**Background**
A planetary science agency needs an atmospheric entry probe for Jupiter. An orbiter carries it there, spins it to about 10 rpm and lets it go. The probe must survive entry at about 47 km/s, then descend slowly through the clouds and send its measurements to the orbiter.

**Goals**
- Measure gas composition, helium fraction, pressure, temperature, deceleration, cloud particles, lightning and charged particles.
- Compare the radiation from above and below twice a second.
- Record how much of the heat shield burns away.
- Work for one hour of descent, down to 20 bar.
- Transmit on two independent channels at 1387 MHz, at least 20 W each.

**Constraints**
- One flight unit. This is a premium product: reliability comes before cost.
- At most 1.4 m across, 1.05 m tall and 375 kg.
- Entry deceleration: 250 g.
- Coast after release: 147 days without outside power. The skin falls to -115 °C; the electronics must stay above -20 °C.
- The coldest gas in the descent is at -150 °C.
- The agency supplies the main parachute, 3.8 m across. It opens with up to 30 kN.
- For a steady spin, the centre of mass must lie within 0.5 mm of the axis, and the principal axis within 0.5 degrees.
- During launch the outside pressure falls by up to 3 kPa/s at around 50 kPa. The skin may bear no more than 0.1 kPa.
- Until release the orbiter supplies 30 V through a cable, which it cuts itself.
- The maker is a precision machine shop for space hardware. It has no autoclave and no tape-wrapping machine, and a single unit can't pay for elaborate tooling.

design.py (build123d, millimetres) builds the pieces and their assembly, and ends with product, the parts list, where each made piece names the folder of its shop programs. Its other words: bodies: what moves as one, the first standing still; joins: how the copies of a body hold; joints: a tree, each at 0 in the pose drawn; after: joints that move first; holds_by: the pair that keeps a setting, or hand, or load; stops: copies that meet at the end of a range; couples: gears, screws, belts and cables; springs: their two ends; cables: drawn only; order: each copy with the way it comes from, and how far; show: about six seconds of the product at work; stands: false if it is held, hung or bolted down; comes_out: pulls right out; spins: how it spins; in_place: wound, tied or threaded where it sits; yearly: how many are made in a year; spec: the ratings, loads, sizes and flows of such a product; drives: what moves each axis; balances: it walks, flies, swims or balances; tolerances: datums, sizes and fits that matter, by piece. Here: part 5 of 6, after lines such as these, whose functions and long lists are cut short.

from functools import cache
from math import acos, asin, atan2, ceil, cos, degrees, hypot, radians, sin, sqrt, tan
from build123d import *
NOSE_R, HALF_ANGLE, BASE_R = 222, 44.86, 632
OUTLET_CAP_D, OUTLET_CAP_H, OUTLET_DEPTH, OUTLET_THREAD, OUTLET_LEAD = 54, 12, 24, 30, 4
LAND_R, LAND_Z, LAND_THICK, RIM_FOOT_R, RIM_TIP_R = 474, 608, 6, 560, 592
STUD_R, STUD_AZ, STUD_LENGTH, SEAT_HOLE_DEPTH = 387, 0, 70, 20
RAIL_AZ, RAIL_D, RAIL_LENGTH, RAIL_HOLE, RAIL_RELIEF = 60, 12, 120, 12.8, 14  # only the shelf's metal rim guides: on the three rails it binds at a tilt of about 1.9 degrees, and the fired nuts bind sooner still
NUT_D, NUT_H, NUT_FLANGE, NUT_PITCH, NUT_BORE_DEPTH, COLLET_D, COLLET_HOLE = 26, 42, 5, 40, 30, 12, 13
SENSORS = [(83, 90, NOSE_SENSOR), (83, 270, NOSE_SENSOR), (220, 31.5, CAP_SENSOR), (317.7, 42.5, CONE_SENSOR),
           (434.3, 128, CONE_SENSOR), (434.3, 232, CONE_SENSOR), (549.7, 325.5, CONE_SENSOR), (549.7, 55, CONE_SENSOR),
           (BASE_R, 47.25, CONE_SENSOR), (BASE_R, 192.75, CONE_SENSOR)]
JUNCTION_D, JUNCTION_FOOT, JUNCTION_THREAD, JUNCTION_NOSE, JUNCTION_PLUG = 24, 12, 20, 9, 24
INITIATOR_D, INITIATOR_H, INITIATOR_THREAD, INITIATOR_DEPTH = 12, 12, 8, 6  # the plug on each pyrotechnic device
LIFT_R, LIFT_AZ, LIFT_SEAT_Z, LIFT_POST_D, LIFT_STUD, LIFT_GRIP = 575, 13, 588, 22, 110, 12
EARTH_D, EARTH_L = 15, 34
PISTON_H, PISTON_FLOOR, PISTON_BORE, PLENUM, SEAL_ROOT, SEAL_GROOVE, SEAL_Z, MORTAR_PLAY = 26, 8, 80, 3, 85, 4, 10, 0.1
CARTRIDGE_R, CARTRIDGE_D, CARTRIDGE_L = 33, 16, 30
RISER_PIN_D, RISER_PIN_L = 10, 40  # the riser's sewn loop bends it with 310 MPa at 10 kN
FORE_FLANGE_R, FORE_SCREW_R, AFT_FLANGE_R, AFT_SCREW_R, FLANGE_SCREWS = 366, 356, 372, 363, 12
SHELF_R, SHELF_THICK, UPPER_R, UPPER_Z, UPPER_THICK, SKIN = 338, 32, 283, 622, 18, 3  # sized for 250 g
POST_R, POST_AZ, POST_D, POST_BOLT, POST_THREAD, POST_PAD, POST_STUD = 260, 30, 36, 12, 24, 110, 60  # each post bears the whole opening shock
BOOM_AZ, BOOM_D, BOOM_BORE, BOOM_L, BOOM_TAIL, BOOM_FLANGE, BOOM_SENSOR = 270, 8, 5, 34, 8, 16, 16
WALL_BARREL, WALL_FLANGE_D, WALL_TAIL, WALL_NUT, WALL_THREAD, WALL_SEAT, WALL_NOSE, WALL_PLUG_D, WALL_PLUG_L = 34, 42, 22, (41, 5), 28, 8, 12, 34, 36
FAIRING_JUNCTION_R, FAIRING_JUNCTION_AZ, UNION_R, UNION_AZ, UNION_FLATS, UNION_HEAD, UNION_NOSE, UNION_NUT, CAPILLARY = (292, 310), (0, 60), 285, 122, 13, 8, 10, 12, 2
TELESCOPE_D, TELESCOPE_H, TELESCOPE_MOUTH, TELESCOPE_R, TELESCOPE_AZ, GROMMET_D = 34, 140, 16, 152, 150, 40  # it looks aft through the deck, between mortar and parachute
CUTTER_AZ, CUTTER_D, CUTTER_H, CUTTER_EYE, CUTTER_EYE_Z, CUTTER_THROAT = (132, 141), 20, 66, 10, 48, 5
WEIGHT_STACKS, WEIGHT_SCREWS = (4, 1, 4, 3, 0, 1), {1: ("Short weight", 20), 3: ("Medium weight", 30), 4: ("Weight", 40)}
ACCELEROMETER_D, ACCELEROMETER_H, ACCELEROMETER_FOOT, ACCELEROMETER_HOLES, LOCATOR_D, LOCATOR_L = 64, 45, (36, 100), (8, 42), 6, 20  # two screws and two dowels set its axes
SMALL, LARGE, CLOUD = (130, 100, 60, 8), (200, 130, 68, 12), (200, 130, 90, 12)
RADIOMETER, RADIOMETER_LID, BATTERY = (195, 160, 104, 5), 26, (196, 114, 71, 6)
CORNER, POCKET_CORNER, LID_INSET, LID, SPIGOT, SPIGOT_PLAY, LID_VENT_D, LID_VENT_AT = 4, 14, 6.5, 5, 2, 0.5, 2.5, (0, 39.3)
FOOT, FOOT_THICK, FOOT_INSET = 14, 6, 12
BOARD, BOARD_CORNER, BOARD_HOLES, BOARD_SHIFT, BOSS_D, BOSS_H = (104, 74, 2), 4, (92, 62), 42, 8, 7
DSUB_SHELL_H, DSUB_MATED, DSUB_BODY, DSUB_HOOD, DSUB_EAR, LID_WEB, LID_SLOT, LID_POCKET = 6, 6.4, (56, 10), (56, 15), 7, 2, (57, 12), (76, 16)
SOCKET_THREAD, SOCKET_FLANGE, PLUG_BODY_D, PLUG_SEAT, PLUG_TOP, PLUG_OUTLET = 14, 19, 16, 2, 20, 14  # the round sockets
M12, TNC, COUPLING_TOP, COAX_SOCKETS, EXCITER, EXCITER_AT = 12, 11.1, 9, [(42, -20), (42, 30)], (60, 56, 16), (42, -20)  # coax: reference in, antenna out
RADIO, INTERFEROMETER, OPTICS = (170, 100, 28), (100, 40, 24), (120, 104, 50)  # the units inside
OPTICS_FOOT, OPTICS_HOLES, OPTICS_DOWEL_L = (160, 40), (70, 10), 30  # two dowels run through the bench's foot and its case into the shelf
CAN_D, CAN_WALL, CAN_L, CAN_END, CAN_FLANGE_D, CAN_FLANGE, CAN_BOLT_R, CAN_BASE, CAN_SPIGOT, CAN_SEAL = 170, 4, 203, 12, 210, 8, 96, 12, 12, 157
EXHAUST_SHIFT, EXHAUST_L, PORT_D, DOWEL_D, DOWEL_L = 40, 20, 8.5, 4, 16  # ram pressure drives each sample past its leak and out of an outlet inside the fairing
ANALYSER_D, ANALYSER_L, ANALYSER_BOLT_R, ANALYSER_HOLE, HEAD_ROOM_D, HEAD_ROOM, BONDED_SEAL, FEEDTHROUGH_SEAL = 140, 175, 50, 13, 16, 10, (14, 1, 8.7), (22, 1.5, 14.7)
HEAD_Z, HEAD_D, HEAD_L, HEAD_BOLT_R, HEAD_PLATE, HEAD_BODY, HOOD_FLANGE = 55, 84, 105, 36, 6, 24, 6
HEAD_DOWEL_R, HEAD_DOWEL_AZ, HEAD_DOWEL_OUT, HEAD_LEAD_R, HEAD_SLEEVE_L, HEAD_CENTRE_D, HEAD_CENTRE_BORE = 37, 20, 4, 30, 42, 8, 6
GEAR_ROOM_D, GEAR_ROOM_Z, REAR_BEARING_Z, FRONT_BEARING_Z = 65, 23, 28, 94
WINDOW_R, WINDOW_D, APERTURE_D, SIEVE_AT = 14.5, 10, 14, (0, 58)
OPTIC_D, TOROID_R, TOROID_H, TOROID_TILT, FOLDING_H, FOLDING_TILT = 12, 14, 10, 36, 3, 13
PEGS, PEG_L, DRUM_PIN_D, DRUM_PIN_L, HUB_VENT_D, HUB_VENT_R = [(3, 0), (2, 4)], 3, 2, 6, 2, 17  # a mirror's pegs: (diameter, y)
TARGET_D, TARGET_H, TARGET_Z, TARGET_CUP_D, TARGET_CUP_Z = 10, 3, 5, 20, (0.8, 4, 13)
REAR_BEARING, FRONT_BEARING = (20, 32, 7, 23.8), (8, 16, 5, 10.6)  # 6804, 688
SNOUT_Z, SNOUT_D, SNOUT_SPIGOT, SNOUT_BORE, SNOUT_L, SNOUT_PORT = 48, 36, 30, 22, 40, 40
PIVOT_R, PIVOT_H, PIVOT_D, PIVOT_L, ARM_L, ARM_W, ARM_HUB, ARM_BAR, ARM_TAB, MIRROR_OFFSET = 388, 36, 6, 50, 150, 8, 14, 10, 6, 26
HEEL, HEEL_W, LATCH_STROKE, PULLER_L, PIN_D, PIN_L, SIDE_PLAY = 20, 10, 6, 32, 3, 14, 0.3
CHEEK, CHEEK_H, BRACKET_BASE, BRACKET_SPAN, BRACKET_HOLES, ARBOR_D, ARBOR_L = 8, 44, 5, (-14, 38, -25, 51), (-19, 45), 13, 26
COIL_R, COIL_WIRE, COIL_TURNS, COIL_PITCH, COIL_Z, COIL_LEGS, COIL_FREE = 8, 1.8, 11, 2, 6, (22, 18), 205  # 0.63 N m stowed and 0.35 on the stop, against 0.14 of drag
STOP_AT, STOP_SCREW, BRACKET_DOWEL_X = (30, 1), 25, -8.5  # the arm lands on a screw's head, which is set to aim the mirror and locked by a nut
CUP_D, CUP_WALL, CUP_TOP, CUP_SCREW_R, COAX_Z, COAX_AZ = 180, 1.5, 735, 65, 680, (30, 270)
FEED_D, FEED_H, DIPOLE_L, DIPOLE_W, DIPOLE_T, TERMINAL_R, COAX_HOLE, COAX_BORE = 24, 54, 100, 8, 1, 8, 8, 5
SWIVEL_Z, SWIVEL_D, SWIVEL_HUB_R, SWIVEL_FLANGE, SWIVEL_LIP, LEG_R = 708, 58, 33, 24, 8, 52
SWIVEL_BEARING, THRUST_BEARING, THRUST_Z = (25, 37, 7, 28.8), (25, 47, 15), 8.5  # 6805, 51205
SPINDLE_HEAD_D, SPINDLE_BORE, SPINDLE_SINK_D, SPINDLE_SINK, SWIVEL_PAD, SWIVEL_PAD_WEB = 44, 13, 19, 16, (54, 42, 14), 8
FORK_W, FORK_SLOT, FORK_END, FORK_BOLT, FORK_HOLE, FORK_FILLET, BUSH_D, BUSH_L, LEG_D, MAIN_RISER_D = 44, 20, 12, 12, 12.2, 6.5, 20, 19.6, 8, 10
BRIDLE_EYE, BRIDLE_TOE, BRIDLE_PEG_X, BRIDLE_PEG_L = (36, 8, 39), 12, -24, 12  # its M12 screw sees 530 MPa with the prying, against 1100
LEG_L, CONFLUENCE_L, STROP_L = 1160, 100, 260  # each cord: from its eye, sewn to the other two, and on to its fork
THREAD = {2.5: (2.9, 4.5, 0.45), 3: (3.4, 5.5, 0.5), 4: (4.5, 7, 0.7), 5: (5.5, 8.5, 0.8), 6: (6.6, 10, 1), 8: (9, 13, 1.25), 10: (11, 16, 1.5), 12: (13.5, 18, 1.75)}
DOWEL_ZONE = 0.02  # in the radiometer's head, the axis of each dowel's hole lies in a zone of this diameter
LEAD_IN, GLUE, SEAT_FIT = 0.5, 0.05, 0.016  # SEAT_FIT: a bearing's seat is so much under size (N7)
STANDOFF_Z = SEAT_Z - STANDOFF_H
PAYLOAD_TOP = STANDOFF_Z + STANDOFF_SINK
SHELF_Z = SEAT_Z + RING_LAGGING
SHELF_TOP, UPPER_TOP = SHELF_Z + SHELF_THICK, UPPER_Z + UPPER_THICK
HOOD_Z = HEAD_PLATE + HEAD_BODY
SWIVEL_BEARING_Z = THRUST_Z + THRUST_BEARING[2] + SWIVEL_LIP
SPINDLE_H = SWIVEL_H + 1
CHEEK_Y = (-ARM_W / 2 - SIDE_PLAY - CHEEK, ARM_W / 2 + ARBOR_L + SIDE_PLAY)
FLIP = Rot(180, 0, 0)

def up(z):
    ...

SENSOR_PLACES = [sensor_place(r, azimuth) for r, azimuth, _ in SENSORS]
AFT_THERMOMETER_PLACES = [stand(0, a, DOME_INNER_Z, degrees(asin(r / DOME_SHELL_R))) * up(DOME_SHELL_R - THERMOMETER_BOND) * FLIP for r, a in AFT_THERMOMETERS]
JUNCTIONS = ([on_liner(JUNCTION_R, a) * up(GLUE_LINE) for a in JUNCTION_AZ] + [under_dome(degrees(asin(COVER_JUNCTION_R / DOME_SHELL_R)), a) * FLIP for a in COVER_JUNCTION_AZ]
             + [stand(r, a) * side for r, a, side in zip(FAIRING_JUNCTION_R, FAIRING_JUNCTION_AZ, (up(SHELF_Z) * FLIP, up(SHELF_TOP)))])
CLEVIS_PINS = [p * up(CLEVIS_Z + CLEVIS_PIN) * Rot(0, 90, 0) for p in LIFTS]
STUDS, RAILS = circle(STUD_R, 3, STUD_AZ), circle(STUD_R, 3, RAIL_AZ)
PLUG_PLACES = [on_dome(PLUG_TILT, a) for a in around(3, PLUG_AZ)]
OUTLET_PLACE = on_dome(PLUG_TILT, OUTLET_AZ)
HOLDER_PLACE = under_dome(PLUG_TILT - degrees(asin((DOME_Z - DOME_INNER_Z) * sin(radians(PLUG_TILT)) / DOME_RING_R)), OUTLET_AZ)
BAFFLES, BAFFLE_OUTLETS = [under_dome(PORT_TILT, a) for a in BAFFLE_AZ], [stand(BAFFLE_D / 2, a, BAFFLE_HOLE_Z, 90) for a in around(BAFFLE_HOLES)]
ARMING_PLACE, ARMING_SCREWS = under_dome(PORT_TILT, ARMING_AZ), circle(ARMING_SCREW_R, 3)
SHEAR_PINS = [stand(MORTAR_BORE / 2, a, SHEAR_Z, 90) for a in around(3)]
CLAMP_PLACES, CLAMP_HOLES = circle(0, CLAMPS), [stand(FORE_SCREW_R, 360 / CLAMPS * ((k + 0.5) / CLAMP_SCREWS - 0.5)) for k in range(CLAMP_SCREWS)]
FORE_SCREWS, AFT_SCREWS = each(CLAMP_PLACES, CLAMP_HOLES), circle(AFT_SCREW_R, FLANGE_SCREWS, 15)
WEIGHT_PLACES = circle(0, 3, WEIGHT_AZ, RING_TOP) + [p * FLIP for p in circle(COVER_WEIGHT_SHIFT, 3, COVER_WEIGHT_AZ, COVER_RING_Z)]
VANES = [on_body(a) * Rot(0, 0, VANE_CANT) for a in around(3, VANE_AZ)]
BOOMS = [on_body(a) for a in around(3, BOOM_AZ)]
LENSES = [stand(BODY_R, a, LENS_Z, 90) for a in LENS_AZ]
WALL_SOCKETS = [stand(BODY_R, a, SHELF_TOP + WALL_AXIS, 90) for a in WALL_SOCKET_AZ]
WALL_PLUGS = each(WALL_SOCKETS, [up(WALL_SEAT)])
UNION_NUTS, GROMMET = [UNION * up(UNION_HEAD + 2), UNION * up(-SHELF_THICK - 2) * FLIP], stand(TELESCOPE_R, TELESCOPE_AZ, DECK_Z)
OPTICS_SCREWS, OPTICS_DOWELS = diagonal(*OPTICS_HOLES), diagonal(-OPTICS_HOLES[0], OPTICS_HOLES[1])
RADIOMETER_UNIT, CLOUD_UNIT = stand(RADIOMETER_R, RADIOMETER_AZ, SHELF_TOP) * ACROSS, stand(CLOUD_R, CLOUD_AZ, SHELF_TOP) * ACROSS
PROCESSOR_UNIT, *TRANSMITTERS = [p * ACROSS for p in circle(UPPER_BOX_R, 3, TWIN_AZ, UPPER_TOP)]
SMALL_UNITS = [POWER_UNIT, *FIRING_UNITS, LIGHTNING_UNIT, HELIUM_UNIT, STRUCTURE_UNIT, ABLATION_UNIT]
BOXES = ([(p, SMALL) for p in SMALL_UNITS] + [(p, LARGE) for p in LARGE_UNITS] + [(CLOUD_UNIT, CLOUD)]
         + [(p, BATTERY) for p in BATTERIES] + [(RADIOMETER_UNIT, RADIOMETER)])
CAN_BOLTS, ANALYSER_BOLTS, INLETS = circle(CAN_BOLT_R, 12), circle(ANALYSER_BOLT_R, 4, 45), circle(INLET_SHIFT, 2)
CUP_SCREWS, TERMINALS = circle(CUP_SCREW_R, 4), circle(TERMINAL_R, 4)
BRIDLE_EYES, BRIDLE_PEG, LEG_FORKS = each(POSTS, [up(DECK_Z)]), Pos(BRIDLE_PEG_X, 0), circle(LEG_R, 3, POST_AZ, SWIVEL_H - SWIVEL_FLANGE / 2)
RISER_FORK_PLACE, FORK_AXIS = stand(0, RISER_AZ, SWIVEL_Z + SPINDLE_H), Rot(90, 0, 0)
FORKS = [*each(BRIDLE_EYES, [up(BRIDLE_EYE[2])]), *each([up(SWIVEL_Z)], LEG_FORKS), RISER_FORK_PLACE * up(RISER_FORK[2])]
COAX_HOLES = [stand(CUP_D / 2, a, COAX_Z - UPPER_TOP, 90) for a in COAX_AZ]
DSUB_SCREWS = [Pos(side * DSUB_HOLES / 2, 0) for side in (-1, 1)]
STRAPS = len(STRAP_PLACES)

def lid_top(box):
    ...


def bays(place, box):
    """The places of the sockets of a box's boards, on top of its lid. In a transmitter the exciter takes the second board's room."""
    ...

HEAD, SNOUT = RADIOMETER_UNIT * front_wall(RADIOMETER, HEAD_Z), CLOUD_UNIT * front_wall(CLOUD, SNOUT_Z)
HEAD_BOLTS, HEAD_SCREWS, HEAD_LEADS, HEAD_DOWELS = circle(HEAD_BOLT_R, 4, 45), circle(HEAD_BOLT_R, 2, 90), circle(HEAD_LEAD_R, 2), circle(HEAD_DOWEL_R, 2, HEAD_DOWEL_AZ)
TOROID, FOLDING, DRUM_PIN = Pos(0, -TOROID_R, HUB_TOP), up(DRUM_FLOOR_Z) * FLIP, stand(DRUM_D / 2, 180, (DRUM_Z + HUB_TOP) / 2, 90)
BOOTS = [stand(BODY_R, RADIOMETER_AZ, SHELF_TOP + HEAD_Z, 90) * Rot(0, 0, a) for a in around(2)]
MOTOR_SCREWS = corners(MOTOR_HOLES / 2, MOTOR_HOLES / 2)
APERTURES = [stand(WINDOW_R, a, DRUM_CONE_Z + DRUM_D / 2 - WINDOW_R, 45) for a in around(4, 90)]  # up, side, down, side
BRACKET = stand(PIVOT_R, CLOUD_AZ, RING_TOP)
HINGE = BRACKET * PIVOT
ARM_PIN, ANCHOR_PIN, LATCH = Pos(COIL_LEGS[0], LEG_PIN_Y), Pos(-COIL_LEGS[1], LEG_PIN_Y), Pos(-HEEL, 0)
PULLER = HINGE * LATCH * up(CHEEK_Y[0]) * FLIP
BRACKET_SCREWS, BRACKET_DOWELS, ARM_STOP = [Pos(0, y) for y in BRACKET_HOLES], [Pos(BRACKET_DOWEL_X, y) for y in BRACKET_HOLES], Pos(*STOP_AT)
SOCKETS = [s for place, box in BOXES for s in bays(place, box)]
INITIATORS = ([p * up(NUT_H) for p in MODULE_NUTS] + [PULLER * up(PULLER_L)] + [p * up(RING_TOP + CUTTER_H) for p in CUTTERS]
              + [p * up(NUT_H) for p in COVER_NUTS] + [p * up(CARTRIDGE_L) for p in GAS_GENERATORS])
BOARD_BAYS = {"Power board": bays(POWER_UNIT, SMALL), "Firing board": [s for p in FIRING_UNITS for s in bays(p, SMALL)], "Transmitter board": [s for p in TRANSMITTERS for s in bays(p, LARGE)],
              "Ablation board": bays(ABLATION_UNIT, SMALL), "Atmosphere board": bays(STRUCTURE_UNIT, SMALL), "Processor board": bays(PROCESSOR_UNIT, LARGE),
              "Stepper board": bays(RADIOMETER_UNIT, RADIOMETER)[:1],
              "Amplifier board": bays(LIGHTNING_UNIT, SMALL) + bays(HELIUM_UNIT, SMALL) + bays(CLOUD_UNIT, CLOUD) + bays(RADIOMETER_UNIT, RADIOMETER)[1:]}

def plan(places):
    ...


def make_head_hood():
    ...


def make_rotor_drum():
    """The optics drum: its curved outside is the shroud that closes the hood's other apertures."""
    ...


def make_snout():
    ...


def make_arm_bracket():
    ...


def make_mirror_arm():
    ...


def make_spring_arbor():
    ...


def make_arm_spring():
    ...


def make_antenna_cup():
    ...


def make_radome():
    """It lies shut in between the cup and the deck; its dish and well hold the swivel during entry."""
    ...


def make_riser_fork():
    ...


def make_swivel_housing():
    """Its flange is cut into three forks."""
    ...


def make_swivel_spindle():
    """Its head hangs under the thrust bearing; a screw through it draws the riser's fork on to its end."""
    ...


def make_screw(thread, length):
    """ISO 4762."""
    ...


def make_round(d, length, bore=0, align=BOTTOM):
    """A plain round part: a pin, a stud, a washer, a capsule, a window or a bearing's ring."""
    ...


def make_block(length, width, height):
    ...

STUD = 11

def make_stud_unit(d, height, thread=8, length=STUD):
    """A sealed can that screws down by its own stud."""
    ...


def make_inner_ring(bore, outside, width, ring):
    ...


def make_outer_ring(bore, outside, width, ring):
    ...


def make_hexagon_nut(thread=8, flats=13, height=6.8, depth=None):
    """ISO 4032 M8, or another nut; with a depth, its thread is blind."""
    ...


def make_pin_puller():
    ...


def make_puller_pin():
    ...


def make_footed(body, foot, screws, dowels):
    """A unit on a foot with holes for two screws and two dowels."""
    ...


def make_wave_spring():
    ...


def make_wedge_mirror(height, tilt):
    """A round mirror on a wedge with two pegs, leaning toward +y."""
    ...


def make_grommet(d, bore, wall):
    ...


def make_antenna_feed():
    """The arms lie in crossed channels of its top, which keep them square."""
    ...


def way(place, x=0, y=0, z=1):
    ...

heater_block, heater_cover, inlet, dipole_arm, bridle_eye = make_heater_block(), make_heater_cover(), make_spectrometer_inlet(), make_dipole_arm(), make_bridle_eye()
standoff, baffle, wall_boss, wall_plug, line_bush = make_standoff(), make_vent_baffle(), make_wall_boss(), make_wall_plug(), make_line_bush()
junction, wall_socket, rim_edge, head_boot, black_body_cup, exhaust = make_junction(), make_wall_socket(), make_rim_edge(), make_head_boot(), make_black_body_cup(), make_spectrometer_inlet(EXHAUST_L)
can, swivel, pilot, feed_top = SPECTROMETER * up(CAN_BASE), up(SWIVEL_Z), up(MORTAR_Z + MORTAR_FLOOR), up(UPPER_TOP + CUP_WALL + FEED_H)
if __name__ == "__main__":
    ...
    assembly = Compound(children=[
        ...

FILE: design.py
        HEAD * TOROID * make_wedge_mirror(TOROID_H, TOROID_TILT),  # Toroidal mirror-1
        HEAD * FOLDING * make_wedge_mirror(FOLDING_H, FOLDING_TILT),  # Folding mirror-1
        HEAD * make_rotor_drum(),  # Rotor drum-1
        HEAD * DRUM_PIN * up(-DRUM_PIN_L - 0.1) * make_round(DRUM_PIN_D, DRUM_PIN_L),  # Drum pin-1
        HEAD * APERTURES[0] * up(-1.6) * make_round(WINDOW_D - 2 * GLUE, 1.4),  # Diamond window-1
        HEAD * up(FRONT_BEARING_Z) * make_outer_ring(*FRONT_BEARING),  # Front bearing outer-1
        HEAD * up(FRONT_BEARING_Z) * make_inner_ring(*FRONT_BEARING),  # Front bearing inner-1
        HEAD * up(FRONT_BEARING_Z + FRONT_BEARING[2]) * make_wave_spring(),  # Wave spring-1
        HEAD * make_head_hood(),  # Head hood-1
        *[HEAD * p * black_body_cup for p in APERTURES[1::2]],  # Black body cup
        *[HEAD * p * up(TARGET_Z) * make_round(TARGET_D, TARGET_H) for p in APERTURES[1::2]],  # Black body
        *[HEAD * p * up(HOOD_Z + HOOD_FLANGE) * make_screw(3, 35) for p in HEAD_SCREWS],  # Hood screw
        *[HEAD * p * up(HOOD_Z + HOOD_FLANGE) * make_screw(4, 40) for p in HEAD_BOLTS],  # Head screw
        RADIOMETER_UNIT * lid_top(RADIOMETER) * Pos(*SIEVE_AT) * make_stud_unit(26, 24, SOCKET_THREAD, LID),  # Molecular sieve-1
        *[HEAD * p * up(GEAR_ROOM_Z - 1) * make_round(THREAD[3][0] - 2 * GLUE, HEAD_SLEEVE_L, 2) for p in HEAD_LEADS],  # Lead sleeve
        # Cloud sensor
        SNOUT * make_snout(),  # Snout-1
        SNOUT * up(SNOUT_L - 4) * make_round(SNOUT_BORE + 4 - 2 * GLUE, 3),  # Snout window-1
        CLOUD_UNIT * up(CLOUD[3]) * make_footed(make_block(*OPTICS), OPTICS_FOOT, OPTICS_SCREWS, OPTICS_DOWELS),  # Cloud optics-1
        *[CLOUD_UNIT * p * up(CLOUD[3] + FOOT_THICK) * make_screw(5, 16) for p in OPTICS_SCREWS],  # Optics screw
        *[CLOUD_UNIT * p * up(CLOUD[3] + FOOT_THICK - OPTICS_DOWEL_L) * make_round(LOCATOR_D, OPTICS_DOWEL_L) for p in OPTICS_DOWELS],  # Optics dowel
        BRACKET * make_arm_bracket(),  # Arm bracket-1
        *[BRACKET * p * up(BRACKET_BASE) * make_screw(4, 20) for p in BRACKET_SCREWS],  # Bracket screw
        HINGE * up(CHEEK_Y[0] + SIDE_PLAY) * make_round(PIVOT_D, PIVOT_L),  # Bracket pin-1
        BRACKET * ARM_STOP * up(PIVOT_H - ARM_HUB - 5) * make_screw(5, STOP_SCREW),  # Stop screw-1
        BRACKET * ARM_STOP * FLIP * make_hexagon_nut(5, 8, 4.7),  # Stop nut-1
        HINGE * make_mirror_arm(),  # Mirror arm-1
        HINGE * Pos(ARM_L, -MIRROR_OFFSET) * Rot(0, -90, 0) * make_block(ARM_W, 18, 3),  # Cloud mirror-1
        HINGE * up(ARM_W / 2 + SIDE_PLAY / 2) * make_spring_arbor(),  # Spring arbor-1
        HINGE * up(COIL_Z) * make_arm_spring(),  # Arm spring-1
        *[HINGE * p * up(z) * make_round(PIN_D, PIN_L) for p, z in ((ARM_PIN, -ARM_W / 2), (ANCHOR_PIN, CHEEK_Y[1] + CHEEK - PIN_L))],  # Arm pin
        PULLER * make_pin_puller(),  # Pin puller-1
        PULLER * make_puller_pin(),  # Puller pin-1
        # Antenna, bridle and swivel
        up(UPPER_TOP) * make_antenna_cup(),  # Antenna cup-1
        *[p * up(UPPER_TOP + CUP_WALL) * make_screw(4, 10) for p in CUP_SCREWS],  # Antenna screw
        *[up(UPPER_TOP) * p * make_grommet(COAX_HOLE, COAX_BORE, CUP_WALL) for p in COAX_HOLES],  # Coax grommet
        up(UPPER_TOP + CUP_WALL) * make_antenna_feed(),  # Antenna feed-1
        *[feed_top * p * dipole_arm for p in TERMINALS],  # Dipole arm
        *[feed_top * p * up(DIPOLE_T) * make_screw(3, 6) for p in TERMINALS],  # Dipole screw
        Location() * make_radome(),  # Radome-1
        *[p * up(BRIDLE_EYE[1]) * make_screw(POST_BOLT, 30) for p in BRIDLE_EYES],  # Bridle screw
        *[p * BRIDLE_PEG * up(BRIDLE_EYE[1] - BRIDLE_PEG_L) * make_round(DOWEL_D, BRIDLE_PEG_L) for p in BRIDLE_EYES],  # Bridle peg
        *[p * bridle_eye for p in BRIDLE_EYES],  # Bridle eye
        *[p * FORK_AXIS * up(-BUSH_L / 2) * line_bush for p in FORKS],  # Line bush
        *[p * FORK_AXIS * up(FORK_W / 2) * make_screw(FORK_BOLT, 45) for p in FORKS],  # Fork bolt
        swivel * make_swivel_housing(),  # Swivel housing-1
        swivel * up(SWIVEL_BEARING_Z) * make_outer_ring(*SWIVEL_BEARING),  # Swivel bearing outer-1
        swivel * up(SWIVEL_BEARING_Z) * make_inner_ring(*SWIVEL_BEARING),  # Swivel bearing inner-1
        swivel * up(THRUST_Z + THRUST_BEARING[2] / 2) * make_round(THRUST_BEARING[1], THRUST_BEARING[2] / 2, THRUST_BEARING[0] + 2),  # Thrust bearing seat-1
        swivel * up(THRUST_Z) * make_round(THRUST_BEARING[1] - 0.5, THRUST_BEARING[2] / 2, THRUST_BEARING[0]),  # Thrust bearing runner-1
        swivel * make_swivel_spindle(),  # Swivel spindle-1
        swivel * up(SPINDLE_SINK) * FLIP * make_screw(FORK_BOLT, 35),  # Spindle screw-1
        RISER_FORK_PLACE * make_riser_fork(),  # Riser fork-1
    ])


# ================================================================ The product
ALU, HARD_ALU, TITANIUM, PHENOLIC, STAINLESS, STEEL = "aluminium 6061-T6", "aluminium 7075-T6", "titanium grade 2", "phenolic laminate", "stainless steel 303", "alloy steel 42CrMo4"
AFT, FORWARD = (0, 0, 1), (0, 0, -1)


def made(name, material, finish, folder=None, **more):
    return {name: {"folder": (folder or name).lower().replace(" ", "_"), "material": material, "finish": finish, **more}}


def bought(name, sold_as, material=None, finish=None, grams=None, *threads, **more):
    given = {"bought": sold_as, "material": material, "finish": finish, "grams": grams, "threads": list(threads), **more}
    return {name: {key: value for key, value in given.items() if value}}


def thread(male, d, start, end, pitch=None, x=0, y=0):
    return {"male": male, "d": d, "pitch": pitch or THREAD[d][2], "from": [x, y, start], "to": [x, y, end]}


def copies(name, count, skip=0):
    return [f"{name}-{skip + k + 1}" for k in range(count)]


def put(names, direction=None, travel=60):
    names = [names] if isinstance(names, str) else names
    return {"put": names, "from": list(direction), "travel": travel} if direction else {"put": names}


def group(name, steps, direction, travel):
    """Built aside, then put in as one."""
    return [{"group": name, "steps": steps}, put("@" + name, direction, travel)]


def members(steps):
    return [name for step in steps for name in (members(step["steps"]) if "group" in step else step["put"]) if name[0] != "@"]


def pairs(these, those, how):
    """Joins, copy by copy; a single name is joined to every copy."""
    return [[a, those if isinstance(those, str) else those[k], how] for k, a in enumerate(these)]


def by_sensor(part):
    return copies(f"Nose sensor {part}", 2) + [f"Cap sensor {part}-1"] + copies(f"Cone sensor {part}", 7)


def sensor_steps(k):
    place, (r, _, length) = SENSOR_PLACES[k], SENSORS[k]
    steps = group(f"sensor {k + 1}", [put(by_sensor("rod")[k]), {"put": [by_sensor("winding")[k]], "in_place": "wound"}, put(f"Sensor disc-{k + 1}", way(place, z=-1), length + 10),
                                      put(f"Sensor sleeve-{k + 1}", way(place), 10)], way(place), length + 10)
    if r == BASE_R:  # under the rim ring's land, and sideways past a release nut
        steps[1] = {"put": steps[1]["put"], "path": [way(place, z=BASE_R - RIM_FOOT_R + 1), way(place, 0, 40, 3), way(place, z=150)]}
    return steps


BOARD_NAMES = [name for kind, sockets in BOARD_BAYS.items() for name in copies(kind, len(sockets))]
BOARD_SOCKETS = [next(k for k, s in enumerate(SOCKETS) if (s.position - bay.position).length < GLUE) for sockets in BOARD_BAYS.values() for bay in sockets]
CASES = copies("Small case", len(SMALL_UNITS)) + copies("Large case", 3) + ["Cloud sensor case-1"] + copies("Battery case", 3) + ["Radiometer case-1"]
LIDS = copies("Small lid", len(SMALL_UNITS)) + ["Large lid-1", *copies("Transmitter lid", 2), "Large lid-2"] + copies("Battery lid", 3) + ["Radiometer lid-1"]
CONTENTS = {"Small case-5": "Helium interferometer-1", "Large case-2": "Radio amplifier-1", "Large case-3": "Radio amplifier-2"}
SAMPLE_TUBES = copies("Spectrometer inlet", 2) + copies("Spectrometer outlet", 2)

def box_steps(k):
    """One box: filled, closed by its lid with sockets and boards, bolted to its shelf and plugged in."""
    (place, box), first = BOXES[k], sum(len(bays(*b)) for b in BOXES[:k])
    out, under, count = way(place), way(place, z=-1), len(bays(place, box))
    lid, inside = [put(LIDS[k])], [put(CONTENTS[CASES[k]], out, 100)] if CASES[k] in CONTENTS else []
    plugs = [put(copies("Plug", count, first), out, 10), put(copies("Plug screw", 2 * count, 2 * first), out, 20)] if count else []
    for board, socket in [(b, s) for b, s in enumerate(BOARD_SOCKETS) if first <= s < first + count]:
        lid += [*group(f"board {board + 1}", [put(BOARD_NAMES[board]), put(f"Socket-{socket + 1}", out, 10)], under, 40), put(copies("Board screw", 4, 4 * board), under, 30)]
    if place in TRANSMITTERS:
        t = TRANSMITTERS.index(place)
        inside.append(put(f"Exciter-{t + 1}", out, 40))
        lid.append(put(copies("Coax socket", 2, 2 * t), out, 20))
        plugs.append(put(copies("Coax plug", 2, 2 * t), out, 10))
    if box == CLOUD:
        inside += [put(copies("Optics dowel", 2), under, 20), put("Cloud optics-1", out, 100), put(copies("Optics screw", 2), out, 90)]
        inside += group("snout", [put("Snout-1"), put("Snout window-1", way(SNOUT), 10)], way(SNOUT), 15)
    if box == RADIOMETER:
        inside.append(put("Head socket-1", way(HEAD, z=-1), 10))
        lid.append(put("Molecular sieve-1", out, 10))
    if box == BATTERY:
        b = int(CASES[k][-1]) - 1
        straps = copies("Cell strap", STRAPS, STRAPS * b)
        inside = [put(f"Battery pad-{2 * b + 1}", out, 80),
                  *group(f"cells {b + 1}", [put(f"Cell holder-{b + 1}"), put(copies("Cell", 13, 13 * b), out, 45), put(f"Battery protector-{b + 1}", out, 30),
                                             put(straps[::2], out, 10), put(straps[1::2], under, 10)], out, 80),
                  put(f"Battery pad-{2 * b + 2}", out, 10)]
        lid.append(put(f"Battery socket-{b + 1}", out, 20))
        plugs.append(put(f"Battery plug-{b + 1}", out, 10))
    screws = copies("Radiometer lid screw", 4) if box == RADIOMETER else copies("Lid screw", 4, 4 * k)
    return [*group(f"box {k + 1}", [put(CASES[k]), *inside, *group(f"lid {k + 1}", lid, out, 20), put(screws, out, 40)], out, 20), put(copies("Foot screw", 4, 4 * k), out, 20), *plugs]


def plug_steps(name, places, *numbers):
    return [put(f"{name}-{k}", way(places[k - 1]), 10) for k in numbers]


def fork_steps(k):
    """A bush goes into its line's loop, and with it into the fork."""
    return [put(f"Line bush-{k + 1}", AFT, 30), put(f"Fork bolt-{k + 1}", way(FORKS[k] * FORK_AXIS), 46)]


def weight_steps(stations):
    steps = []
    for k in [k for k in stations if WEIGHT_STACKS[k]]:
        plates, out = WEIGHT_STACKS[k], way(WEIGHT_PLACES[k])
        name, length = WEIGHT_SCREWS[plates]
        steps += [*[put(plate, out, 10) for plate in copies("Balance weight", plates, sum(WEIGHT_STACKS[:k]))], put(copies(f"{name} screw", 2, 2 * WEIGHT_STACKS[:k].count(plates)), out, length + 2)]
    return steps


def boxes_on(*heights):
    return [step for k, (place, _) in enumerate(BOXES) if round(place.position.Z) in heights for step in box_steps(k)]


def lift_steps(k):
    n, outward = k + 1, way(CLEVIS_PINS[k])
    return [put(f"Rope eye-{n}", AFT, 40), put(f"Clevis bolt-{n}", way(CLEVIS_PINS[k], z=-1), 46), put(f"Clevis nut-{n}", outward, 20)]


OUT, IN, ALONG, BACK = way(HEAD), way(HEAD, z=-1), way(HINGE), way(HINGE, z=-1)
rotor_steps = [put("Rotor hub-1"), put("Condensing cone-1", OUT, 20), put("Detector package-1", IN, 30), put("Toroidal mirror-1", OUT, 10),
               *group("drum", [put("Rotor drum-1"), put("Folding mirror-1", IN, 50), put("Diamond window-1", way(HEAD * APERTURES[0]), 10)], OUT, 30), put("Drum pin-1", way(HEAD * DRUM_PIN), 10)]
target_steps = [step for k, p in enumerate(APERTURES[1::2], 1) for step in group(f"black body {k}", [put(f"Black body cup-{k}"), put(f"Black body-{k}", way(HEAD * p, z=-1), 10)], way(HEAD * p), 10)]
head_steps = [put("Head housing-1"), put(["Rear bearing outer-1", "Rear bearing inner-1"], OUT, 10), *group("rotor", rotor_steps, OUT, 30), put("Rotor wheel-1", IN, 30),
              put(["Front bearing outer-1", "Front bearing inner-1"], OUT, 10), *group("hood", [put("Head hood-1"), put("Wave spring-1", IN, 75), *target_steps], OUT, 75), put(copies("Lead sleeve", 2), IN, 45),
              *group("drive", [put("Motor plate-1"), put("Head grommet-1", OUT, 8), put(copies("Head dowel", 2), OUT, 12), put(["Stepper-1", "Stepper shaft-1"], IN, 25), put(copies("Motor screw", 4), OUT, 10), put("Pinion-1", OUT, 15),
                                put("Pinion screw-1", way(HEAD, 0, -1, 0), 5), put("Index sensor-1", OUT, 10), put("Head plug-1", OUT, 20)], IN, 20),
              put(copies("Hood screw", 2), OUT, 40)]
arm_steps = [put("Arm bracket-1"), put("Arm pin-2", ALONG, 15), put("Stop screw-1", AFT, 40), put("Stop nut-1", FORWARD, 10),
             *group("arm", [put("Mirror arm-1"), put("Arm pin-1", ALONG, 15), put("Cloud mirror-1", FORWARD, 10)], AFT, 45),
             *group("spring", [put("Spring arbor-1"), put("Arm spring-1", ALONG, 30)], way(HINGE, 0, -1, 0), 30), put("Bracket pin-1", ALONG, PIVOT_L + 1)]
swivel_steps = [put("Swivel housing-1"), put(["Swivel bearing outer-1", "Swivel bearing inner-1"], AFT, 10), put(["Thrust bearing seat-1", "Thrust bearing runner-1"], FORWARD, 30),
                put("Swivel spindle-1", FORWARD, SPINDLE_H + 1), put("Riser fork-1", AFT, 10), put("Spindle screw-1", FORWARD, 55), *[step for k in range(3, 7) for step in fork_steps(k)]]
module_steps = [
    put("Instrument shelf-1"), put("Instrument shelf skin-1", AFT, 10), put("Rim liner-1", FORWARD, 10), put("Rim edge-1", AFT, 40), put("Rim edge-2", AFT, 40), put("Rim cover-1", AFT, 30),
    put(copies("Lower post", 3), AFT, 10), put(copies("Post screw", 3), FORWARD, 60), put(copies("Shelf dowel", 4), AFT, 20),
    *group("mass spectrometer", [put("Spectrometer base-1"), put("Feedthrough seal-1", AFT, 10), put("Feedthrough-1", AFT, 15), put("Feedthrough plug-1", AFT, 10), put(copies("Spectrometer dowel", 3), FORWARD, 12),
                                 put("Can seal-1", FORWARD, 10), put("Mass analyser-1", FORWARD, 15), put(copies("Bonded seal", 4), AFT, 15), put(copies("Analyser screw", 4), AFT, 35),
                                 *group("can", [put("Spectrometer can-1"), put(SAMPLE_TUBES, FORWARD, 25), put(copies("Inlet cap", 4), FORWARD, 10)], FORWARD, 195),
                                 put(copies("Can screw", 3), FORWARD, 20)], FORWARD, 25),
    put(copies("Spectrometer screw", len(CAN_BOLTS)), FORWARD, 35), *boxes_on(SHELF_Z, SHELF_TOP), *plug_steps("Harness junction", JUNCTIONS, 5, 6),
    put("Gas union-1", FORWARD, 45), *plug_steps("Union nut", UNION_NUTS, 2),
    put(copies("Thermal battery", 2), FORWARD, 15), put(copies("Acceleration switch", 4) + ["Accelerometer-1"], AFT, 15), put(copies("Accelerometer screw", 2), AFT, 20),
    put(copies("Heater block", 3), AFT, 10), put(copies("Heater", 36), AFT, 40), put(copies("Heater cover", 3), AFT, 10), put(copies("Heater screw", 6), AFT, 55),
    put(copies("Post stud", 3), AFT, 25), *group("upper shelf", [put("Upper shelf-1"), put("Upper shelf skin-1", AFT, 10), *boxes_on(UPPER_Z)], AFT, 100), put(copies("Upper post", 3), AFT, 25),
    put("Antenna cup-1", AFT, 10), *[put(f"Coax grommet-{k + 1}", way(p), 10) for k, p in enumerate(COAX_HOLES)],
    put(copies("Antenna screw", 4), AFT, 15), put("Antenna feed-1", AFT, 15), put(copies("Dipole arm", 4), AFT, 10), put(copies("Dipole screw", 4), AFT, 10), put("Radome-1", AFT, 25),
    *boxes_on(UPPER_TOP), put(["Oscillator-1", "Particle detector-1"], AFT, 15),
    # These plugs and this nut end the fairings' service loops: they are mated with each fairing hanging off its seat
    *plug_steps("Junction plug", JUNCTIONS, 5, 6), *plug_steps("Union nut", UNION_NUTS, 1),
    *group("fore fairing", [put("Fore fairing-1"), *[put(f"Spin vane-{k + 1}", way(p), 10) for k, p in enumerate(VANES)], put("Fore blanket-1", AFT, 270),
                            *[put(f"Boom-{k + 1}", way(p), 10) for k, p in enumerate(BOOMS)], put("Pressure sensor-1", way(BOOMS[0]), 20), put("Air thermometer-1", way(BOOMS[1]), 10),
                            put("Inlet ferrule-1", way(BOOMS[2]), 20)], FORWARD, 290),
    *[put(f"Fairing clamp-{k + 1}", way(p, 1, 0, 0), 30) for k, p in enumerate(CLAMP_PLACES)], put(copies("Clamp screw", len(FORE_SCREWS)), FORWARD, 22), put("Nose seal-1", FORWARD, 15),
    *group("aft fairing", [put("Aft fairing-1"), put("Vent-1", AFT, 10), *plug_steps("Wall boss", WALL_SOCKETS, 1, 2),
                           put("Deck blanket-1", FORWARD, 310), put("Upper blanket-1", FORWARD, 300), put("Step blanket-1", FORWARD, 180), put("Wall blanket-1", FORWARD, 170),
                           *[put(f"Lightning lens-{k + 1}", way(p), 20) for k, p in enumerate(LENSES)], put("Ferrite antenna-1", AFT, 10),
                           *[step for k, p in enumerate(WALL_SOCKETS, 1) for step in (put(f"Wall socket-{k}", way(p, z=-1), 30), put(f"Wall socket nut-{k}", way(p), 20))]], AFT, 310),
    put(copies("Fairing screw", FLANGE_SCREWS), AFT, 18), put("Snout boot-1", way(SNOUT), 25), put("Grommet-1", AFT, 45), *[put(f"Wall plug-{k}", way(p), 15) for k, p in enumerate(WALL_PLUGS, 1)],
    *group("radiometer head", head_steps, OUT, 110), put(copies("Head screw", 4), OUT, 45),
    *[{"put": [f"Head boot-{k}"], "path": [way(p, 11, 0, 5), way(p, z=50)]} for k, p in enumerate(BOOTS, 1)],
    *group("mirror arm", arm_steps, AFT, 20), put(copies("Bracket screw", 2), AFT, 22), put(["Pin puller-1", "Puller pin-1"], BACK, 15),
    put(copies("Cable cutter", 2), AFT, 20), put(copies("Cutter screw", 4), AFT, 22), *plug_steps("Initiator plug", INITIATORS, 4, 5, 6), *weight_steps(range(3)),
    *[step for k in (1, 2, 3) for step in group(f"bridle eye {k}", [put(f"Bridle eye-{k}"), put(f"Bridle peg-{k}", FORWARD, 10)], AFT, 10)], put(copies("Bridle screw", 3), AFT, 75),
    *[step for k in range(3) for step in fork_steps(k)], *group("swivel", swivel_steps, AFT, 40)]
module_nut_steps = [put(copies("Module nut", 3) + copies("Module collet", 3), AFT, 40), *plug_steps("Initiator plug", INITIATORS, 1, 2, 3)]
# The gas generators go in last: until then their holes let out the air under the piston
mortar_steps = [put("Mortar tube-1"), put("Swivel pad-1", FORWARD, 15), *group("piston", [put("Mortar piston-1"), put("Piston seal-1", AFT, 20)], AFT, 100),
                put("Pilot parachute-1", AFT, 90), put("Mortar lid-1", AFT, 15), *[put([f"Shear pin head-{k + 1}", f"Shear pin tip-{k + 1}"], way(p), 10) for k, p in enumerate(SHEAR_PINS)],
                put(copies("Gas generator", 2), FORWARD, 15)]
cover_steps = [put("Dome shield-1"), {"put": ["Aft bond-1"], "in_place": "poured"}, put("Dome shell-1", FORWARD, 300), put("Dome blanket-1", FORWARD, 210),
               *group("umbilical socket", [put("Socket holder-1"), put("Umbilical socket-1", way(HOLDER_PLACE, z=-1), 30)], way(HOLDER_PLACE, z=-1), 180),
               put("Umbilical plug-1", way(HOLDER_PLACE), 40), *[put(f"Vent baffle-{k}", way(p, z=-1), 20) for k, p in enumerate(BAFFLES, 1)],
               *group("arming well", [put("Arming well-1"), put("Arming socket-1", way(ARMING_PLACE), 55)], way(ARMING_PLACE, z=-1), 20),
               put("Cover ring-1", FORWARD, 30), *weight_steps(range(3, 6)), put("Mortar mount-1", FORWARD, 20), put("Riser pin-1", FORWARD, 15),
               *group("mortar", mortar_steps, FORWARD, 25), put(copies("Mortar screw", 6), FORWARD, 18), put("Mortar plug-1", AFT, 15), {"put": ["Plug seal-1"], "in_place": "poured"},
               *[put(f"Thermometer-{k + 3}", way(p), 10) for k, p in enumerate(AFT_THERMOMETER_PLACES)], *plug_steps("Harness junction", JUNCTIONS, 3, 4),
               put("Crown blanket-1", FORWARD, 110), put("Main parachute-1", FORWARD, 280), *plug_steps("Initiator plug", INITIATORS, 10, 11), *plug_steps("Junction plug", JUNCTIONS, 3, 4)]
closing_steps = [put(copies("Cover bolt", 3), AFT, 110), *[put(f"Access plug-{k + 1}", way(p), 12) for k, p in enumerate(PLUG_PLACES)],
                 put("Umbilical cover-1", way(OUTLET_PLACE), 12), put("Arming plug-1", way(ARMING_PLACE), 50), put("Arming cover-1", way(ARMING_PLACE), 20), put(copies("Arming cover screw", 3), way(ARMING_PLACE), 30)]

rotor = members(rotor_steps) + ["Rotor wheel-1", "Rear bearing inner-1", "Front bearing inner-1"]
moving = {"radiometer rotor": rotor, "stepper rotor": ["Stepper shaft-1", "Pinion-1", "Pinion screw-1"], "mirror arm": ["Mirror arm-1", "Cloud mirror-1", "Arm pin-1"], "latch pin": ["Puller pin-1"],
          "swivel housing": ["Swivel housing-1", "Swivel bearing outer-1", "Thrust bearing seat-1", *copies("Line bush", 3, 3), *copies("Fork bolt", 3, 3)],
          "swivel": ["Swivel spindle-1", "Swivel bearing inner-1", "Thrust bearing runner-1", "Spindle screw-1", "Riser fork-1", "Line bush-7", "Fork bolt-7"],
          "pilot parachute": ["Mortar piston-1", "Piston seal-1", "Pilot parachute-1", "Mortar lid-1", "Mortar plug-1", *copies("Shear pin tip", 3)]}
fixed_in = lambda steps: [name for name in members(steps) if not any(name in names for names in moving.values())]
COVER_LIFT, COVER_AWAY, MODULE_LIFT, PILOT_LIFT = 1150, 1720, 560, 300
BRIDLE_LIFT = round(FORKS[0].position.Z + sqrt(LEG_L**2 - POST_R**2) + CONFLUENCE_L + sqrt(STROP_L**2 - LEG_R**2) - FORKS[3].position.Z, -1)
stud = thread(True, 8, 0, -STUD)
STEPPER = "stepper motor NEMA 11, 1.8 degrees, 0.18 N m, 1.5 A, for a chopper on 39 V"
SWIVEL_RADIAL, SWIVEL_THRUST = [f"{kind}, 440C, dry-lubricated with sputtered MoS2" for kind in ("ball bearing 6805", "thrust ball bearing 51205")]  # they run in gas too cold for any grease
initiator_socket = lambda top: thread(False, INITIATOR_THREAD, top, top - INITIATOR_DEPTH - 1, 1)
round_socket = lambda coupling, pitch: (thread(True, SOCKET_THREAD, 0, -LID - SPIGOT, 1), thread(True, coupling, PLUG_SEAT, COUPLING_TOP, pitch))
round_plug = lambda coupling, pitch, nose=COUPLING_TOP - PLUG_SEAT: thread(False, coupling, 0, nose + LEAD_IN, pitch)
dowel_seats = lambda places, z: {"features": [{"at": [x, y, z], "size": "H7", "position": DOWEL_ZONE} for x, y in plan(places)]}

product = {
    "name": "Galileo atmospheric entry probe",
    "yearly": 1,
    "pieces": {
        **made("Cone shield", PHENOLIC, "#0b0c0d plastic"), **made("Nose cap", PHENOLIC, "#232326 plastic"), **made("Annulus shield", PHENOLIC, "#120c0d plastic"),
        **made("Forward shell", ALU, "aluminium"), **made("Rim ring", HARD_ALU, "aluminium"),
        **made("Payload ring", HARD_ALU, "aluminium", threads=[thread(False, 8, STANDOFF_Z, PAYLOAD_TOP - SEAT_HOLE_DEPTH - 4, None, x, y) for x, y in plan(STUDS)]),
        **made("Standoff", PHENOLIC, "#6a4a2a plastic"), **{name: piece for kind in ("Nose", "Skirt", "Dome", "Crown") for name, piece in made(f"{kind} blanket", "fabric", "#c8861e plastic").items()},
        **bought("Forward bond", "epoxy resin paste adhesive", "epoxy resin", "grey plastic", 3000), **bought("Aft bond", "silicone adhesive", "silicone", "#a0402c rubber", 1400),
        **{name: piece for kind, grams in (("Foot", 55), ("Rim", 18), ("Plug", 2)) for name, piece in bought(f"{kind} seal", f"silicone ablative gap filler, for the {kind.lower()}", "silicone", "#7a2418 rubber", grams).items()},
        **{name: piece for kind in ("Nose", "Cap", "Cone") for name, piece in {
            **made(f"{kind} sensor rod", PHENOLIC, "black plastic"),
            **bought(f"{kind} sensor winding", f"platinum-tungsten wire 540 ohm/cm and two nickel ribbons in polyimide tape, for the {kind.lower()}", "polyimide", "#c8781e plastic", 3)}.items()},
        **made("Sensor disc", PHENOLIC, "#6a4a2a plastic"), **made("Sensor sleeve", "nickel silver", "nickel"),
        **bought("Thermometer", "platinum resistance thermometer Pt1000 for surfaces, 6061 body", "aluminium", "aluminium", 1),
        **bought("Harness junction", "keyed circular socket on a bonded foot, 26 ways, 5 A", "aluminium", "nickel", 14, thread(True, JUNCTION_THREAD, JUNCTION_FOOT, JUNCTION_FOOT + JUNCTION_NOSE, 1)),
        **bought("Junction plug", "keyed circular plug, 26 ways, 5 A", "aluminium", "nickel", 18, round_plug(JUNCTION_THREAD, 1, JUNCTION_NOSE)),
        **bought("Initiator plug", "keyed elbow plug M8, 4 ways, 5 A", "stainless steel", "nickel", 6, thread(True, INITIATOR_THREAD, 0, -INITIATOR_DEPTH, 1)),
        **bought("Guide rail", f"ISO2338 {RAIL_D}x{RAIL_LENGTH}"), **bought("Release stud", f"ROD M8x{STUD_LENGTH}"), **bought("Lift stud", f"ROD M10x{LIFT_STUD}"),
        **bought("Post stud", f"stud DIN 976 M{POST_BOLT} x {POST_STUD}, class 12.9", STEEL, "blackened steel", 44, thread(True, POST_BOLT, 0, -POST_STUD)),
        **{name: piece for kind, form in (("Cover", "ears"), ("Module", "hexagon")) for name, piece in {
            **bought(f"{kind} nut", f"pyrotechnic separation nut M8 with {form}, two bridgewires, 28 V 5 A", "stainless steel", "stainless steel", 150, initiator_socket(NUT_H)),
            **bought(f"{kind} collet", f"pyrotechnic separation nut M8 with {form}, two bridgewires, 28 V 5 A", "stainless steel", "steel", 18, thread(False, 8, -LAND_THICK, NUT_BORE_DEPTH))}.items()},
        **made("Gold cap", "PET", "gold", flexible=True), **made("Gold gore", "PET", "gold", flexible=True), **made("Tab", "PET", "#a9b0b2 plastic", flexible=True),
        **made("Film tape", "PET", "#0b0c0d plastic", flexible=True), **made("Cone tape", "PET", "#16191b plastic", flexible=True),
        **made("Cone patch", "fabric", "#d8d4d6 plastic"), **made("Dark cone patch", "fabric", "#2c2820 plastic", "Cone patch"), **made("Aft patch", "fabric", "#d8d4d6 plastic"),
        **made("Dark aft patch", "fabric", "#4a3a28 plastic", "Aft patch"), **made("Rim stud", "aluminium 6061-T6", "aluminium"),
        **made("Lift wrap", "PA12", "gold"), **made("Lift post", ALU, "black paint"), **made("Lift spacer", ALU, "#d0607c paint"), **made("Lift clevis", STAINLESS, "stainless steel"),
        **bought("Rope eye", "swaged wire rope eye terminal 3 mm", "stainless steel", "stainless steel", 60), **bought("Clevis nut", "ISO4032 M8"), **made("Earthing lug", "copper", "copper", threads=[thread(False, 8, 0, EARTH_L)]),
        **made("Dome shield", PHENOLIC, "#190709 plastic"), **made("Dome shell", ALU, "aluminium"), **made("Cover ring", ALU, "aluminium"), **made("Access plug", PHENOLIC, "#8a3018 plastic"),
        **bought("Umbilical socket", "keyed umbilical socket, 37 ways", "aluminium", "aluminium", 70, thread(False, OUTLET_THREAD, 0, -OUTLET_DEPTH / 2, 1)),
        **bought("Umbilical plug", "keyed umbilical plug with a hexagon coupling, 37 ways", "aluminium", "aluminium", 45, thread(True, OUTLET_THREAD, 0, 2 - OUTLET_DEPTH / 2, 1)),
        **bought("Arming socket", "keyed circular socket M12, 8 ways, 2 A", "brass", "nickel", 14, *round_socket(M12, 1)),
        **bought("Arming plug", "arming plug M12 with a blade grip, 8 ways, 2 A", "aluminium", "red paint", 16, round_plug(M12, 1)),
        **made("Arming well", ALU, "aluminium"), **made("Arming cover", PHENOLIC, "#190709 plastic"), **made("Vent baffle", PHENOLIC, "#190709 plastic"),
        **made("Socket holder", ALU, "aluminium"), **made("Umbilical cover", PHENOLIC, "#b4b4ae paint"), **bought("Riser pin", f"ISO2338 {RISER_PIN_D}x{RISER_PIN_L}"),
        **bought("Main parachute", "conical ribbon parachute 3.8 m, pressure-packed in its bag", "fabric", "#e8e0cc plastic", 6500),
        **bought("Pilot parachute", "conical ribbon parachute 1.1 m, pressure-packed in its bag", "fabric", "#e0662c plastic", 280),
        **made("Mortar mount", ALU, "aluminium"), **made("Mortar tube", HARD_ALU, "aluminium"), **made("Mortar piston", HARD_ALU, "aluminium"), **made("Mortar lid", ALU, "aluminium"),
        **made("Mortar plug", PHENOLIC, "#190709 plastic"), **bought("Piston seal", f"ORING {SEAL_ROOT}x3"), **made("Swivel pad", "foam", "#3a3a3c rubber"),
        **bought("Gas generator", "pressure cartridge M10, two bridgewires, 28 V 5 A", "stainless steel", "stainless steel", 45, thread(True, 10, 0, -STUD), initiator_socket(CARTRIDGE_L)),
        **bought("Shear pin head", "necked shear pin 2 mm", "aluminium", "aluminium", 0.03), **bought("Shear pin tip", "necked shear pin 2 mm", "aluminium", "aluminium", 0.04),
        **{name: piece for kind in ("Instrument shelf", "Instrument shelf skin", "Upper shelf", "Upper shelf skin", "Lower post", "Upper post", "Fairing clamp")
           for name, piece in made(kind, HARD_ALU, "aluminium").items()},
        **{name: piece for kind in ("Fore fairing", "Aft fairing", "Vent", "Wall boss", "Spin vane", "Boom", "Spectrometer can", "Spectrometer inlet", "Spectrometer outlet") for name, piece in made(kind, TITANIUM, "titanium").items()},
        **{name: piece for kind in ("Fore", "Wall", "Upper", "Step", "Deck") for name, piece in made(f"{kind} blanket", "fabric", "#c8861e plastic").items()},
        **{name: piece for kind in ("liner", "edge", "cover") for name, piece in made(f"Rim {kind}", PHENOLIC, "#6a4a2a plastic").items()},
        **made("Nose seal", "silicone", "#a0402c rubber"), **made("Head boot", "silicone", "#a0402c rubber"), **bought("Snout boot", f"silicone sleeve {SNOUT_PORT} x {SNOUT_D}", "silicone", "#a0402c rubber", 6),
        **bought("Wall socket", "keyed circular bulkhead socket, 55 ways, 5 A", "aluminium", "nickel", 75,
                 thread(True, WALL_BARREL, 0, WALL_SEAT, 1), thread(True, WALL_THREAD, WALL_SEAT, WALL_SEAT + WALL_NOSE, 1)),
        **bought("Wall socket nut", f"jam nut M{WALL_BARREL} x 1", "aluminium", "nickel", 8, thread(False, WALL_BARREL, 0, WALL_NUT[1], 1)),
        **bought("Wall plug", "keyed circular elbow plug, 55 ways, 5 A", "aluminium", "nickel", 60, round_plug(WALL_THREAD, 1, WALL_NOSE)),
        **bought("Gas union", f"bulkhead union M8 for {CAPILLARY} mm capillary", "stainless steel", "stainless steel", 28,
                 thread(True, 8, 0, -SHELF_THICK), thread(True, 8, -SHELF_THICK - 2, -SHELF_THICK - UNION_NOSE), thread(True, 8, UNION_HEAD, UNION_HEAD + UNION_NOSE)),
        **bought("Union nut", f"compression nut M8 with its ferrule, for {CAPILLARY} mm capillary", "stainless steel", "stainless steel", 10, thread(False, 8, 0, UNION_NOSE - 1.5)),
        **bought("Inlet ferrule", f"polyimide ferrule {BOOM_BORE} x {CAPILLARY}", "polyimide", "#c8781e plastic", 0.3),
        **bought("Pressure sensor", "miniature pressure transducer 28 bar, 5 V", "stainless steel", "stainless steel", 2),
        **bought("Air thermometer", "open platinum wire thermometer", "stainless steel", "stainless steel", 2), **bought("Lightning lens", "fisheye lens with photodiode", "glass", "clear", 14),
        **bought("Ferrite antenna", "potted ferrite rod antenna", "ferrite", "dark grey plastic", 220), **bought("Grommet", f"grommet {GROMMET_D} x {TELESCOPE_D}", "silicone", "black rubber", 3),
        **bought("Cable cutter", f"pyrotechnic cable cutter {CUTTER_EYE} mm with ears, two bridgewires, 28 V 5 A", "stainless steel", "stainless steel", 140, initiator_socket(CUTTER_H)),
        **made("Balance weight", "stainless steel 304", "stainless steel"),
        **{name: piece for kind in ("Small case", "Small lid", "Large case", "Large lid", "Transmitter lid", "Cloud sensor case", "Radiometer case", "Radiometer lid") for name, piece in made(kind, ALU, "#26282c paint").items()},
        **made("Battery case", ALU, "aluminium"), **made("Battery lid", ALU, "aluminium"),
        **bought("Socket", "D-subminiature socket DC-37, 7.5 A a way, with solder tails and M3 bushes", "brass", "gold", 22, *[thread(False, 3, -LID_WEB, -LID_WEB - BOSS_H - 2, None, x, y) for x, y in plan(DSUB_SCREWS)]),
        **bought("Plug", "D-subminiature plug DC-37, 7.5 A a way, with a side-entry hood", "aluminium", "nickel", 35),
        **bought("Battery socket", "circular socket M12, T-coded, 4 ways, 12 A", "brass", "nickel", 14, *round_socket(M12, 1)),
        **bought("Battery plug", "circular elbow plug M12, T-coded, 4 ways, 12 A", "aluminium", "nickel", 9, round_plug(M12, 1)),
        **bought("Coax socket", "TNC bulkhead socket 50 ohm, 100 W", "brass", "nickel", 14, *round_socket(TNC, 0.9)), **bought("Coax plug", "TNC elbow plug 50 ohm, 100 W", "brass", "nickel", 18, round_plug(TNC, 0.9)),
        **bought("Feedthrough", "hermetic glass-sealed socket M12, 12 ways, 1.5 A, 40 bar", "stainless steel", "stainless steel", 18, *round_socket(M12, 1)),
        **bought("Feedthrough plug", "circular plug M12, 12 ways, 1.5 A", "aluminium", "nickel", 9, round_plug(M12, 1)), **bought("Feedthrough seal", "bonded seal washer M14", "stainless steel", "stainless steel", 2),
        **{name: piece for kind in BOARD_BAYS for name, piece in made(kind, "FR4", "green plastic").items()},
        **bought("Cell", "primary Li-SO2 D cell 3 V 7 Ah", "stainless steel", "#d8d8d0 paint", 85), **made("Cell strap", "stainless steel 304", "stainless steel"),
        **bought("Battery protector", "blocking diode and 5 A fuse, potted", "epoxy resin", "black plastic", 4),
        **made("Battery pad", "silicone", "#a0402c rubber"), **made("Cell holder", PHENOLIC, "#6a4a2a plastic"),
        **bought("Thermal battery", "thermal battery 28 V, 20 A in pulses", "stainless steel", "stainless steel", 260, stud), **bought("Acceleration switch", "acceleration switch", "stainless steel", "stainless steel", 45, stud),
        **bought("Accelerometer", "three-axis servo accelerometer 410 g with four ranges, 5 V", "stainless steel", "stainless steel", 700),
        **bought("Shelf dowel", f"ISO2338 {LOCATOR_D}x{LOCATOR_L}"), **bought("Optics dowel", f"ISO2338 {LOCATOR_D}x{OPTICS_DOWEL_L}"), **bought("Bridle peg", f"ISO2338 {DOWEL_D}x{BRIDLE_PEG_L}"),
        **bought("Oscillator", "ultra-stable quartz oscillator in its oven, two outputs, 39 V 2 W", "stainless steel", "stainless steel", 450, stud),
        **bought("Radio amplifier", "L-band power amplifier 1387 MHz 23 W, 39 V", "aluminium", "gold", 1400),
        **bought("Exciter", "L-band exciter 1387 MHz 0.2 W with quartz, multiplier and BPSK modulator, 39 V 3 W", "aluminium", "gold", 150),
        **bought("Helium interferometer", "Jamin interferometer with gas cells, 5 V 1 W", "aluminium", "aluminium", 300), **bought("Particle detector", "silicon particle telescope, 5 V 1 W", "brass", "brass", 700, stud),
        **bought("Cloud optics", "laser diode and photodiode bench 904 nm, 5 V 3 W", "aluminium", "black paint", 1300),
        **bought("Mass analyser", "quadrupole analyser with two flow-through leaks, ion pump and valves, 39 V 25 W", "stainless steel", "stainless steel", 8500,
                 *[thread(False, 8, 0, ANALYSER_HOLE, None, x, y) for x, y in plan(ANALYSER_BOLTS)]),
        **bought("Can seal", f"ORING {CAN_SEAL}x3"), **bought("Bonded seal", "bonded seal washer M8", "stainless steel", "stainless steel", 1),
        **made("Heater block", ALU, "aluminium"), **made("Heater cover", ALU, "aluminium"), **bought("Heater", "radioisotope capsule 1 W", "graphite", "dark grey plastic", 40),
        **made("Spectrometer base", ALU, "aluminium"), **bought("Inlet cap", "ceramic break-off cap with its initiator, two bridgewires, 28 V 5 A", "ceramic", "white plastic", 3),
        **bought("Spectrometer dowel", f"ISO2338 {DOWEL_D}x{DOWEL_L}"), **bought("Head dowel", f"ISO2338 {DOWEL_D}x{DOWEL_L}"), **bought("Drum pin", f"ISO2338 {DRUM_PIN_D}x{DRUM_PIN_L}"),
        **bought("Head plug", "keyed blind-mate micro-circular plug, 27 ways, 3 A", "aluminium", "nickel", 6), **bought("Head socket", "keyed blind-mate micro-circular socket, floating, 27 ways, 3 A", "aluminium", "nickel", 8),
        **made("Motor plate", ALU, "aluminium"), **made("Head housing", ALU, "aluminium"), **made("Head hood", ALU, "gold"), **made("Rotor hub", ALU, "aluminium"), **made("Rotor drum", ALU, "aluminium"),
        **made("Rotor wheel", HARD_ALU, "aluminium"), **made("Pinion", STAINLESS, "stainless steel"), **bought("Pinion screw", "ISO4026 M2x3"), **made("Condensing cone", "brass C360", "brass"),
        **bought("Stepper", STEPPER, "steel", "blackened steel", 190, *[thread(False, 2.5, 0, -3.5, None, x, y) for x, y in plan(MOTOR_SCREWS)]),
        **bought("Stepper shaft", STEPPER, "steel", "steel", 10), **bought("Index sensor", "reflective optical sensor 5 V", "PC", "black plastic", 0.2),
        **{name: piece for kind, size, grams in (("Rear", 6804, 9), ("Front", 688, 2)) for ring in ("inner", "outer")
           for name, piece in bought(f"{kind} bearing {ring}", f"ball bearing {size}, 440C, clearance C4, dry-lubricated", "stainless steel", "stainless steel", grams).items()},
        **bought("Wave spring", "wave spring of three turns for a 16 mm bearing, 3.5 free, 12 N/mm", "stainless spring steel 301", "stainless steel", flexible=True),
        **bought("Swivel bearing inner", SWIVEL_RADIAL, "stainless steel", "stainless steel", 9), **bought("Swivel bearing outer", SWIVEL_RADIAL, "stainless steel", "stainless steel", 13),
        **bought("Thrust bearing seat", SWIVEL_THRUST, "stainless steel", "stainless steel", 55), **bought("Thrust bearing runner", SWIVEL_THRUST, "stainless steel", "stainless steel", 55),
        **bought("Detector package", "six lithium tantalate detectors with filters and preamplifiers, sealed in xenon", "steel", "gold", 8),
        **bought("Toroidal mirror", "toroidal gold mirror 12 mm on a wedge", "aluminium", "gold", 3), **bought("Folding mirror", "flat gold mirror 12 mm on a wedge", "aluminium", "gold", 1),
        **bought("Diamond window", "diamond window 0.2 mm in its frame", "glass", "clear", 0.3), **bought("Black body", "black body target with heater and thermistor, 39 V 10 W", "aluminium", "black paint", 0.7),
        **made("Black body cup", PHENOLIC, "#6a4a2a plastic"),
        **bought("Molecular sieve", "molecular sieve breather M14", "aluminium", "aluminium", 25, thread(True, SOCKET_THREAD, 0, -LID, 1)),
        **bought("Lead sleeve", "polyimide tubing 3.3 x 2", "polyimide", "#c8781e plastic", 0.5), **made("Snout", ALU, "aluminium"), **bought("Snout window", "sapphire window 26 x 3", "glass", "clear", 6),
        **made("Arm bracket", HARD_ALU, "aluminium"), **made("Mirror arm", HARD_ALU, "aluminium"), **made("Spring arbor", "PTFE", "white plastic"),
        **made("Arm spring", "stainless spring steel 301", "stainless steel"), **bought("Cloud mirror", "flat gold mirror 8 x 18", "aluminium", "gold", 2),
        **bought("Bracket pin", f"ISO2338 {PIVOT_D}x{PIVOT_L}"), **bought("Stop nut", "ISO4032 M5"), **bought("Arm pin", f"ISO2338 {PIN_D}x{PIN_L}"),
        **bought("Pin puller", "pyrotechnic pin puller actuator 3 mm, 200 N, two bridgewires, 28 V 5 A", "stainless steel", "stainless steel", 26, thread(True, 8, 0, -CHEEK), initiator_socket(PULLER_L)),
        **bought("Puller pin", "pyrotechnic pin puller actuator 3 mm, 200 N, two bridgewires, 28 V 5 A", "stainless steel", "steel", 2),
        **made("Antenna cup", "aluminium 5052-H32", "aluminium"), **made("Dipole arm", "brass C260", "brass"), **made("Radome", PHENOLIC, "#d8d2bc plastic"),

        **bought("Coax grommet", f"grommet {COAX_HOLE} x {COAX_BORE}", "silicone", "black rubber", 0.3),
        **bought("Head grommet", f"silicone sleeve {HEAD_CENTRE_D} x {HEAD_CENTRE_BORE}", "silicone", "black rubber", 0.2),
        **bought("Antenna feed", "quadrature hybrid and baluns 1387 MHz, with four insulated terminals", "brass", "gold", 110, thread(True, 8, 0, -STUD - CUP_WALL),
                 *[thread(False, 3, FEED_H, FEED_H - 7, None, x, y) for x, y in plan(TERMINALS)]),
        **{name: piece for kind in ("Swivel housing", "Swivel spindle", "Riser fork", "Bridle eye", "Line bush") for name, piece in made(kind, STEEL, "blackened steel").items()},
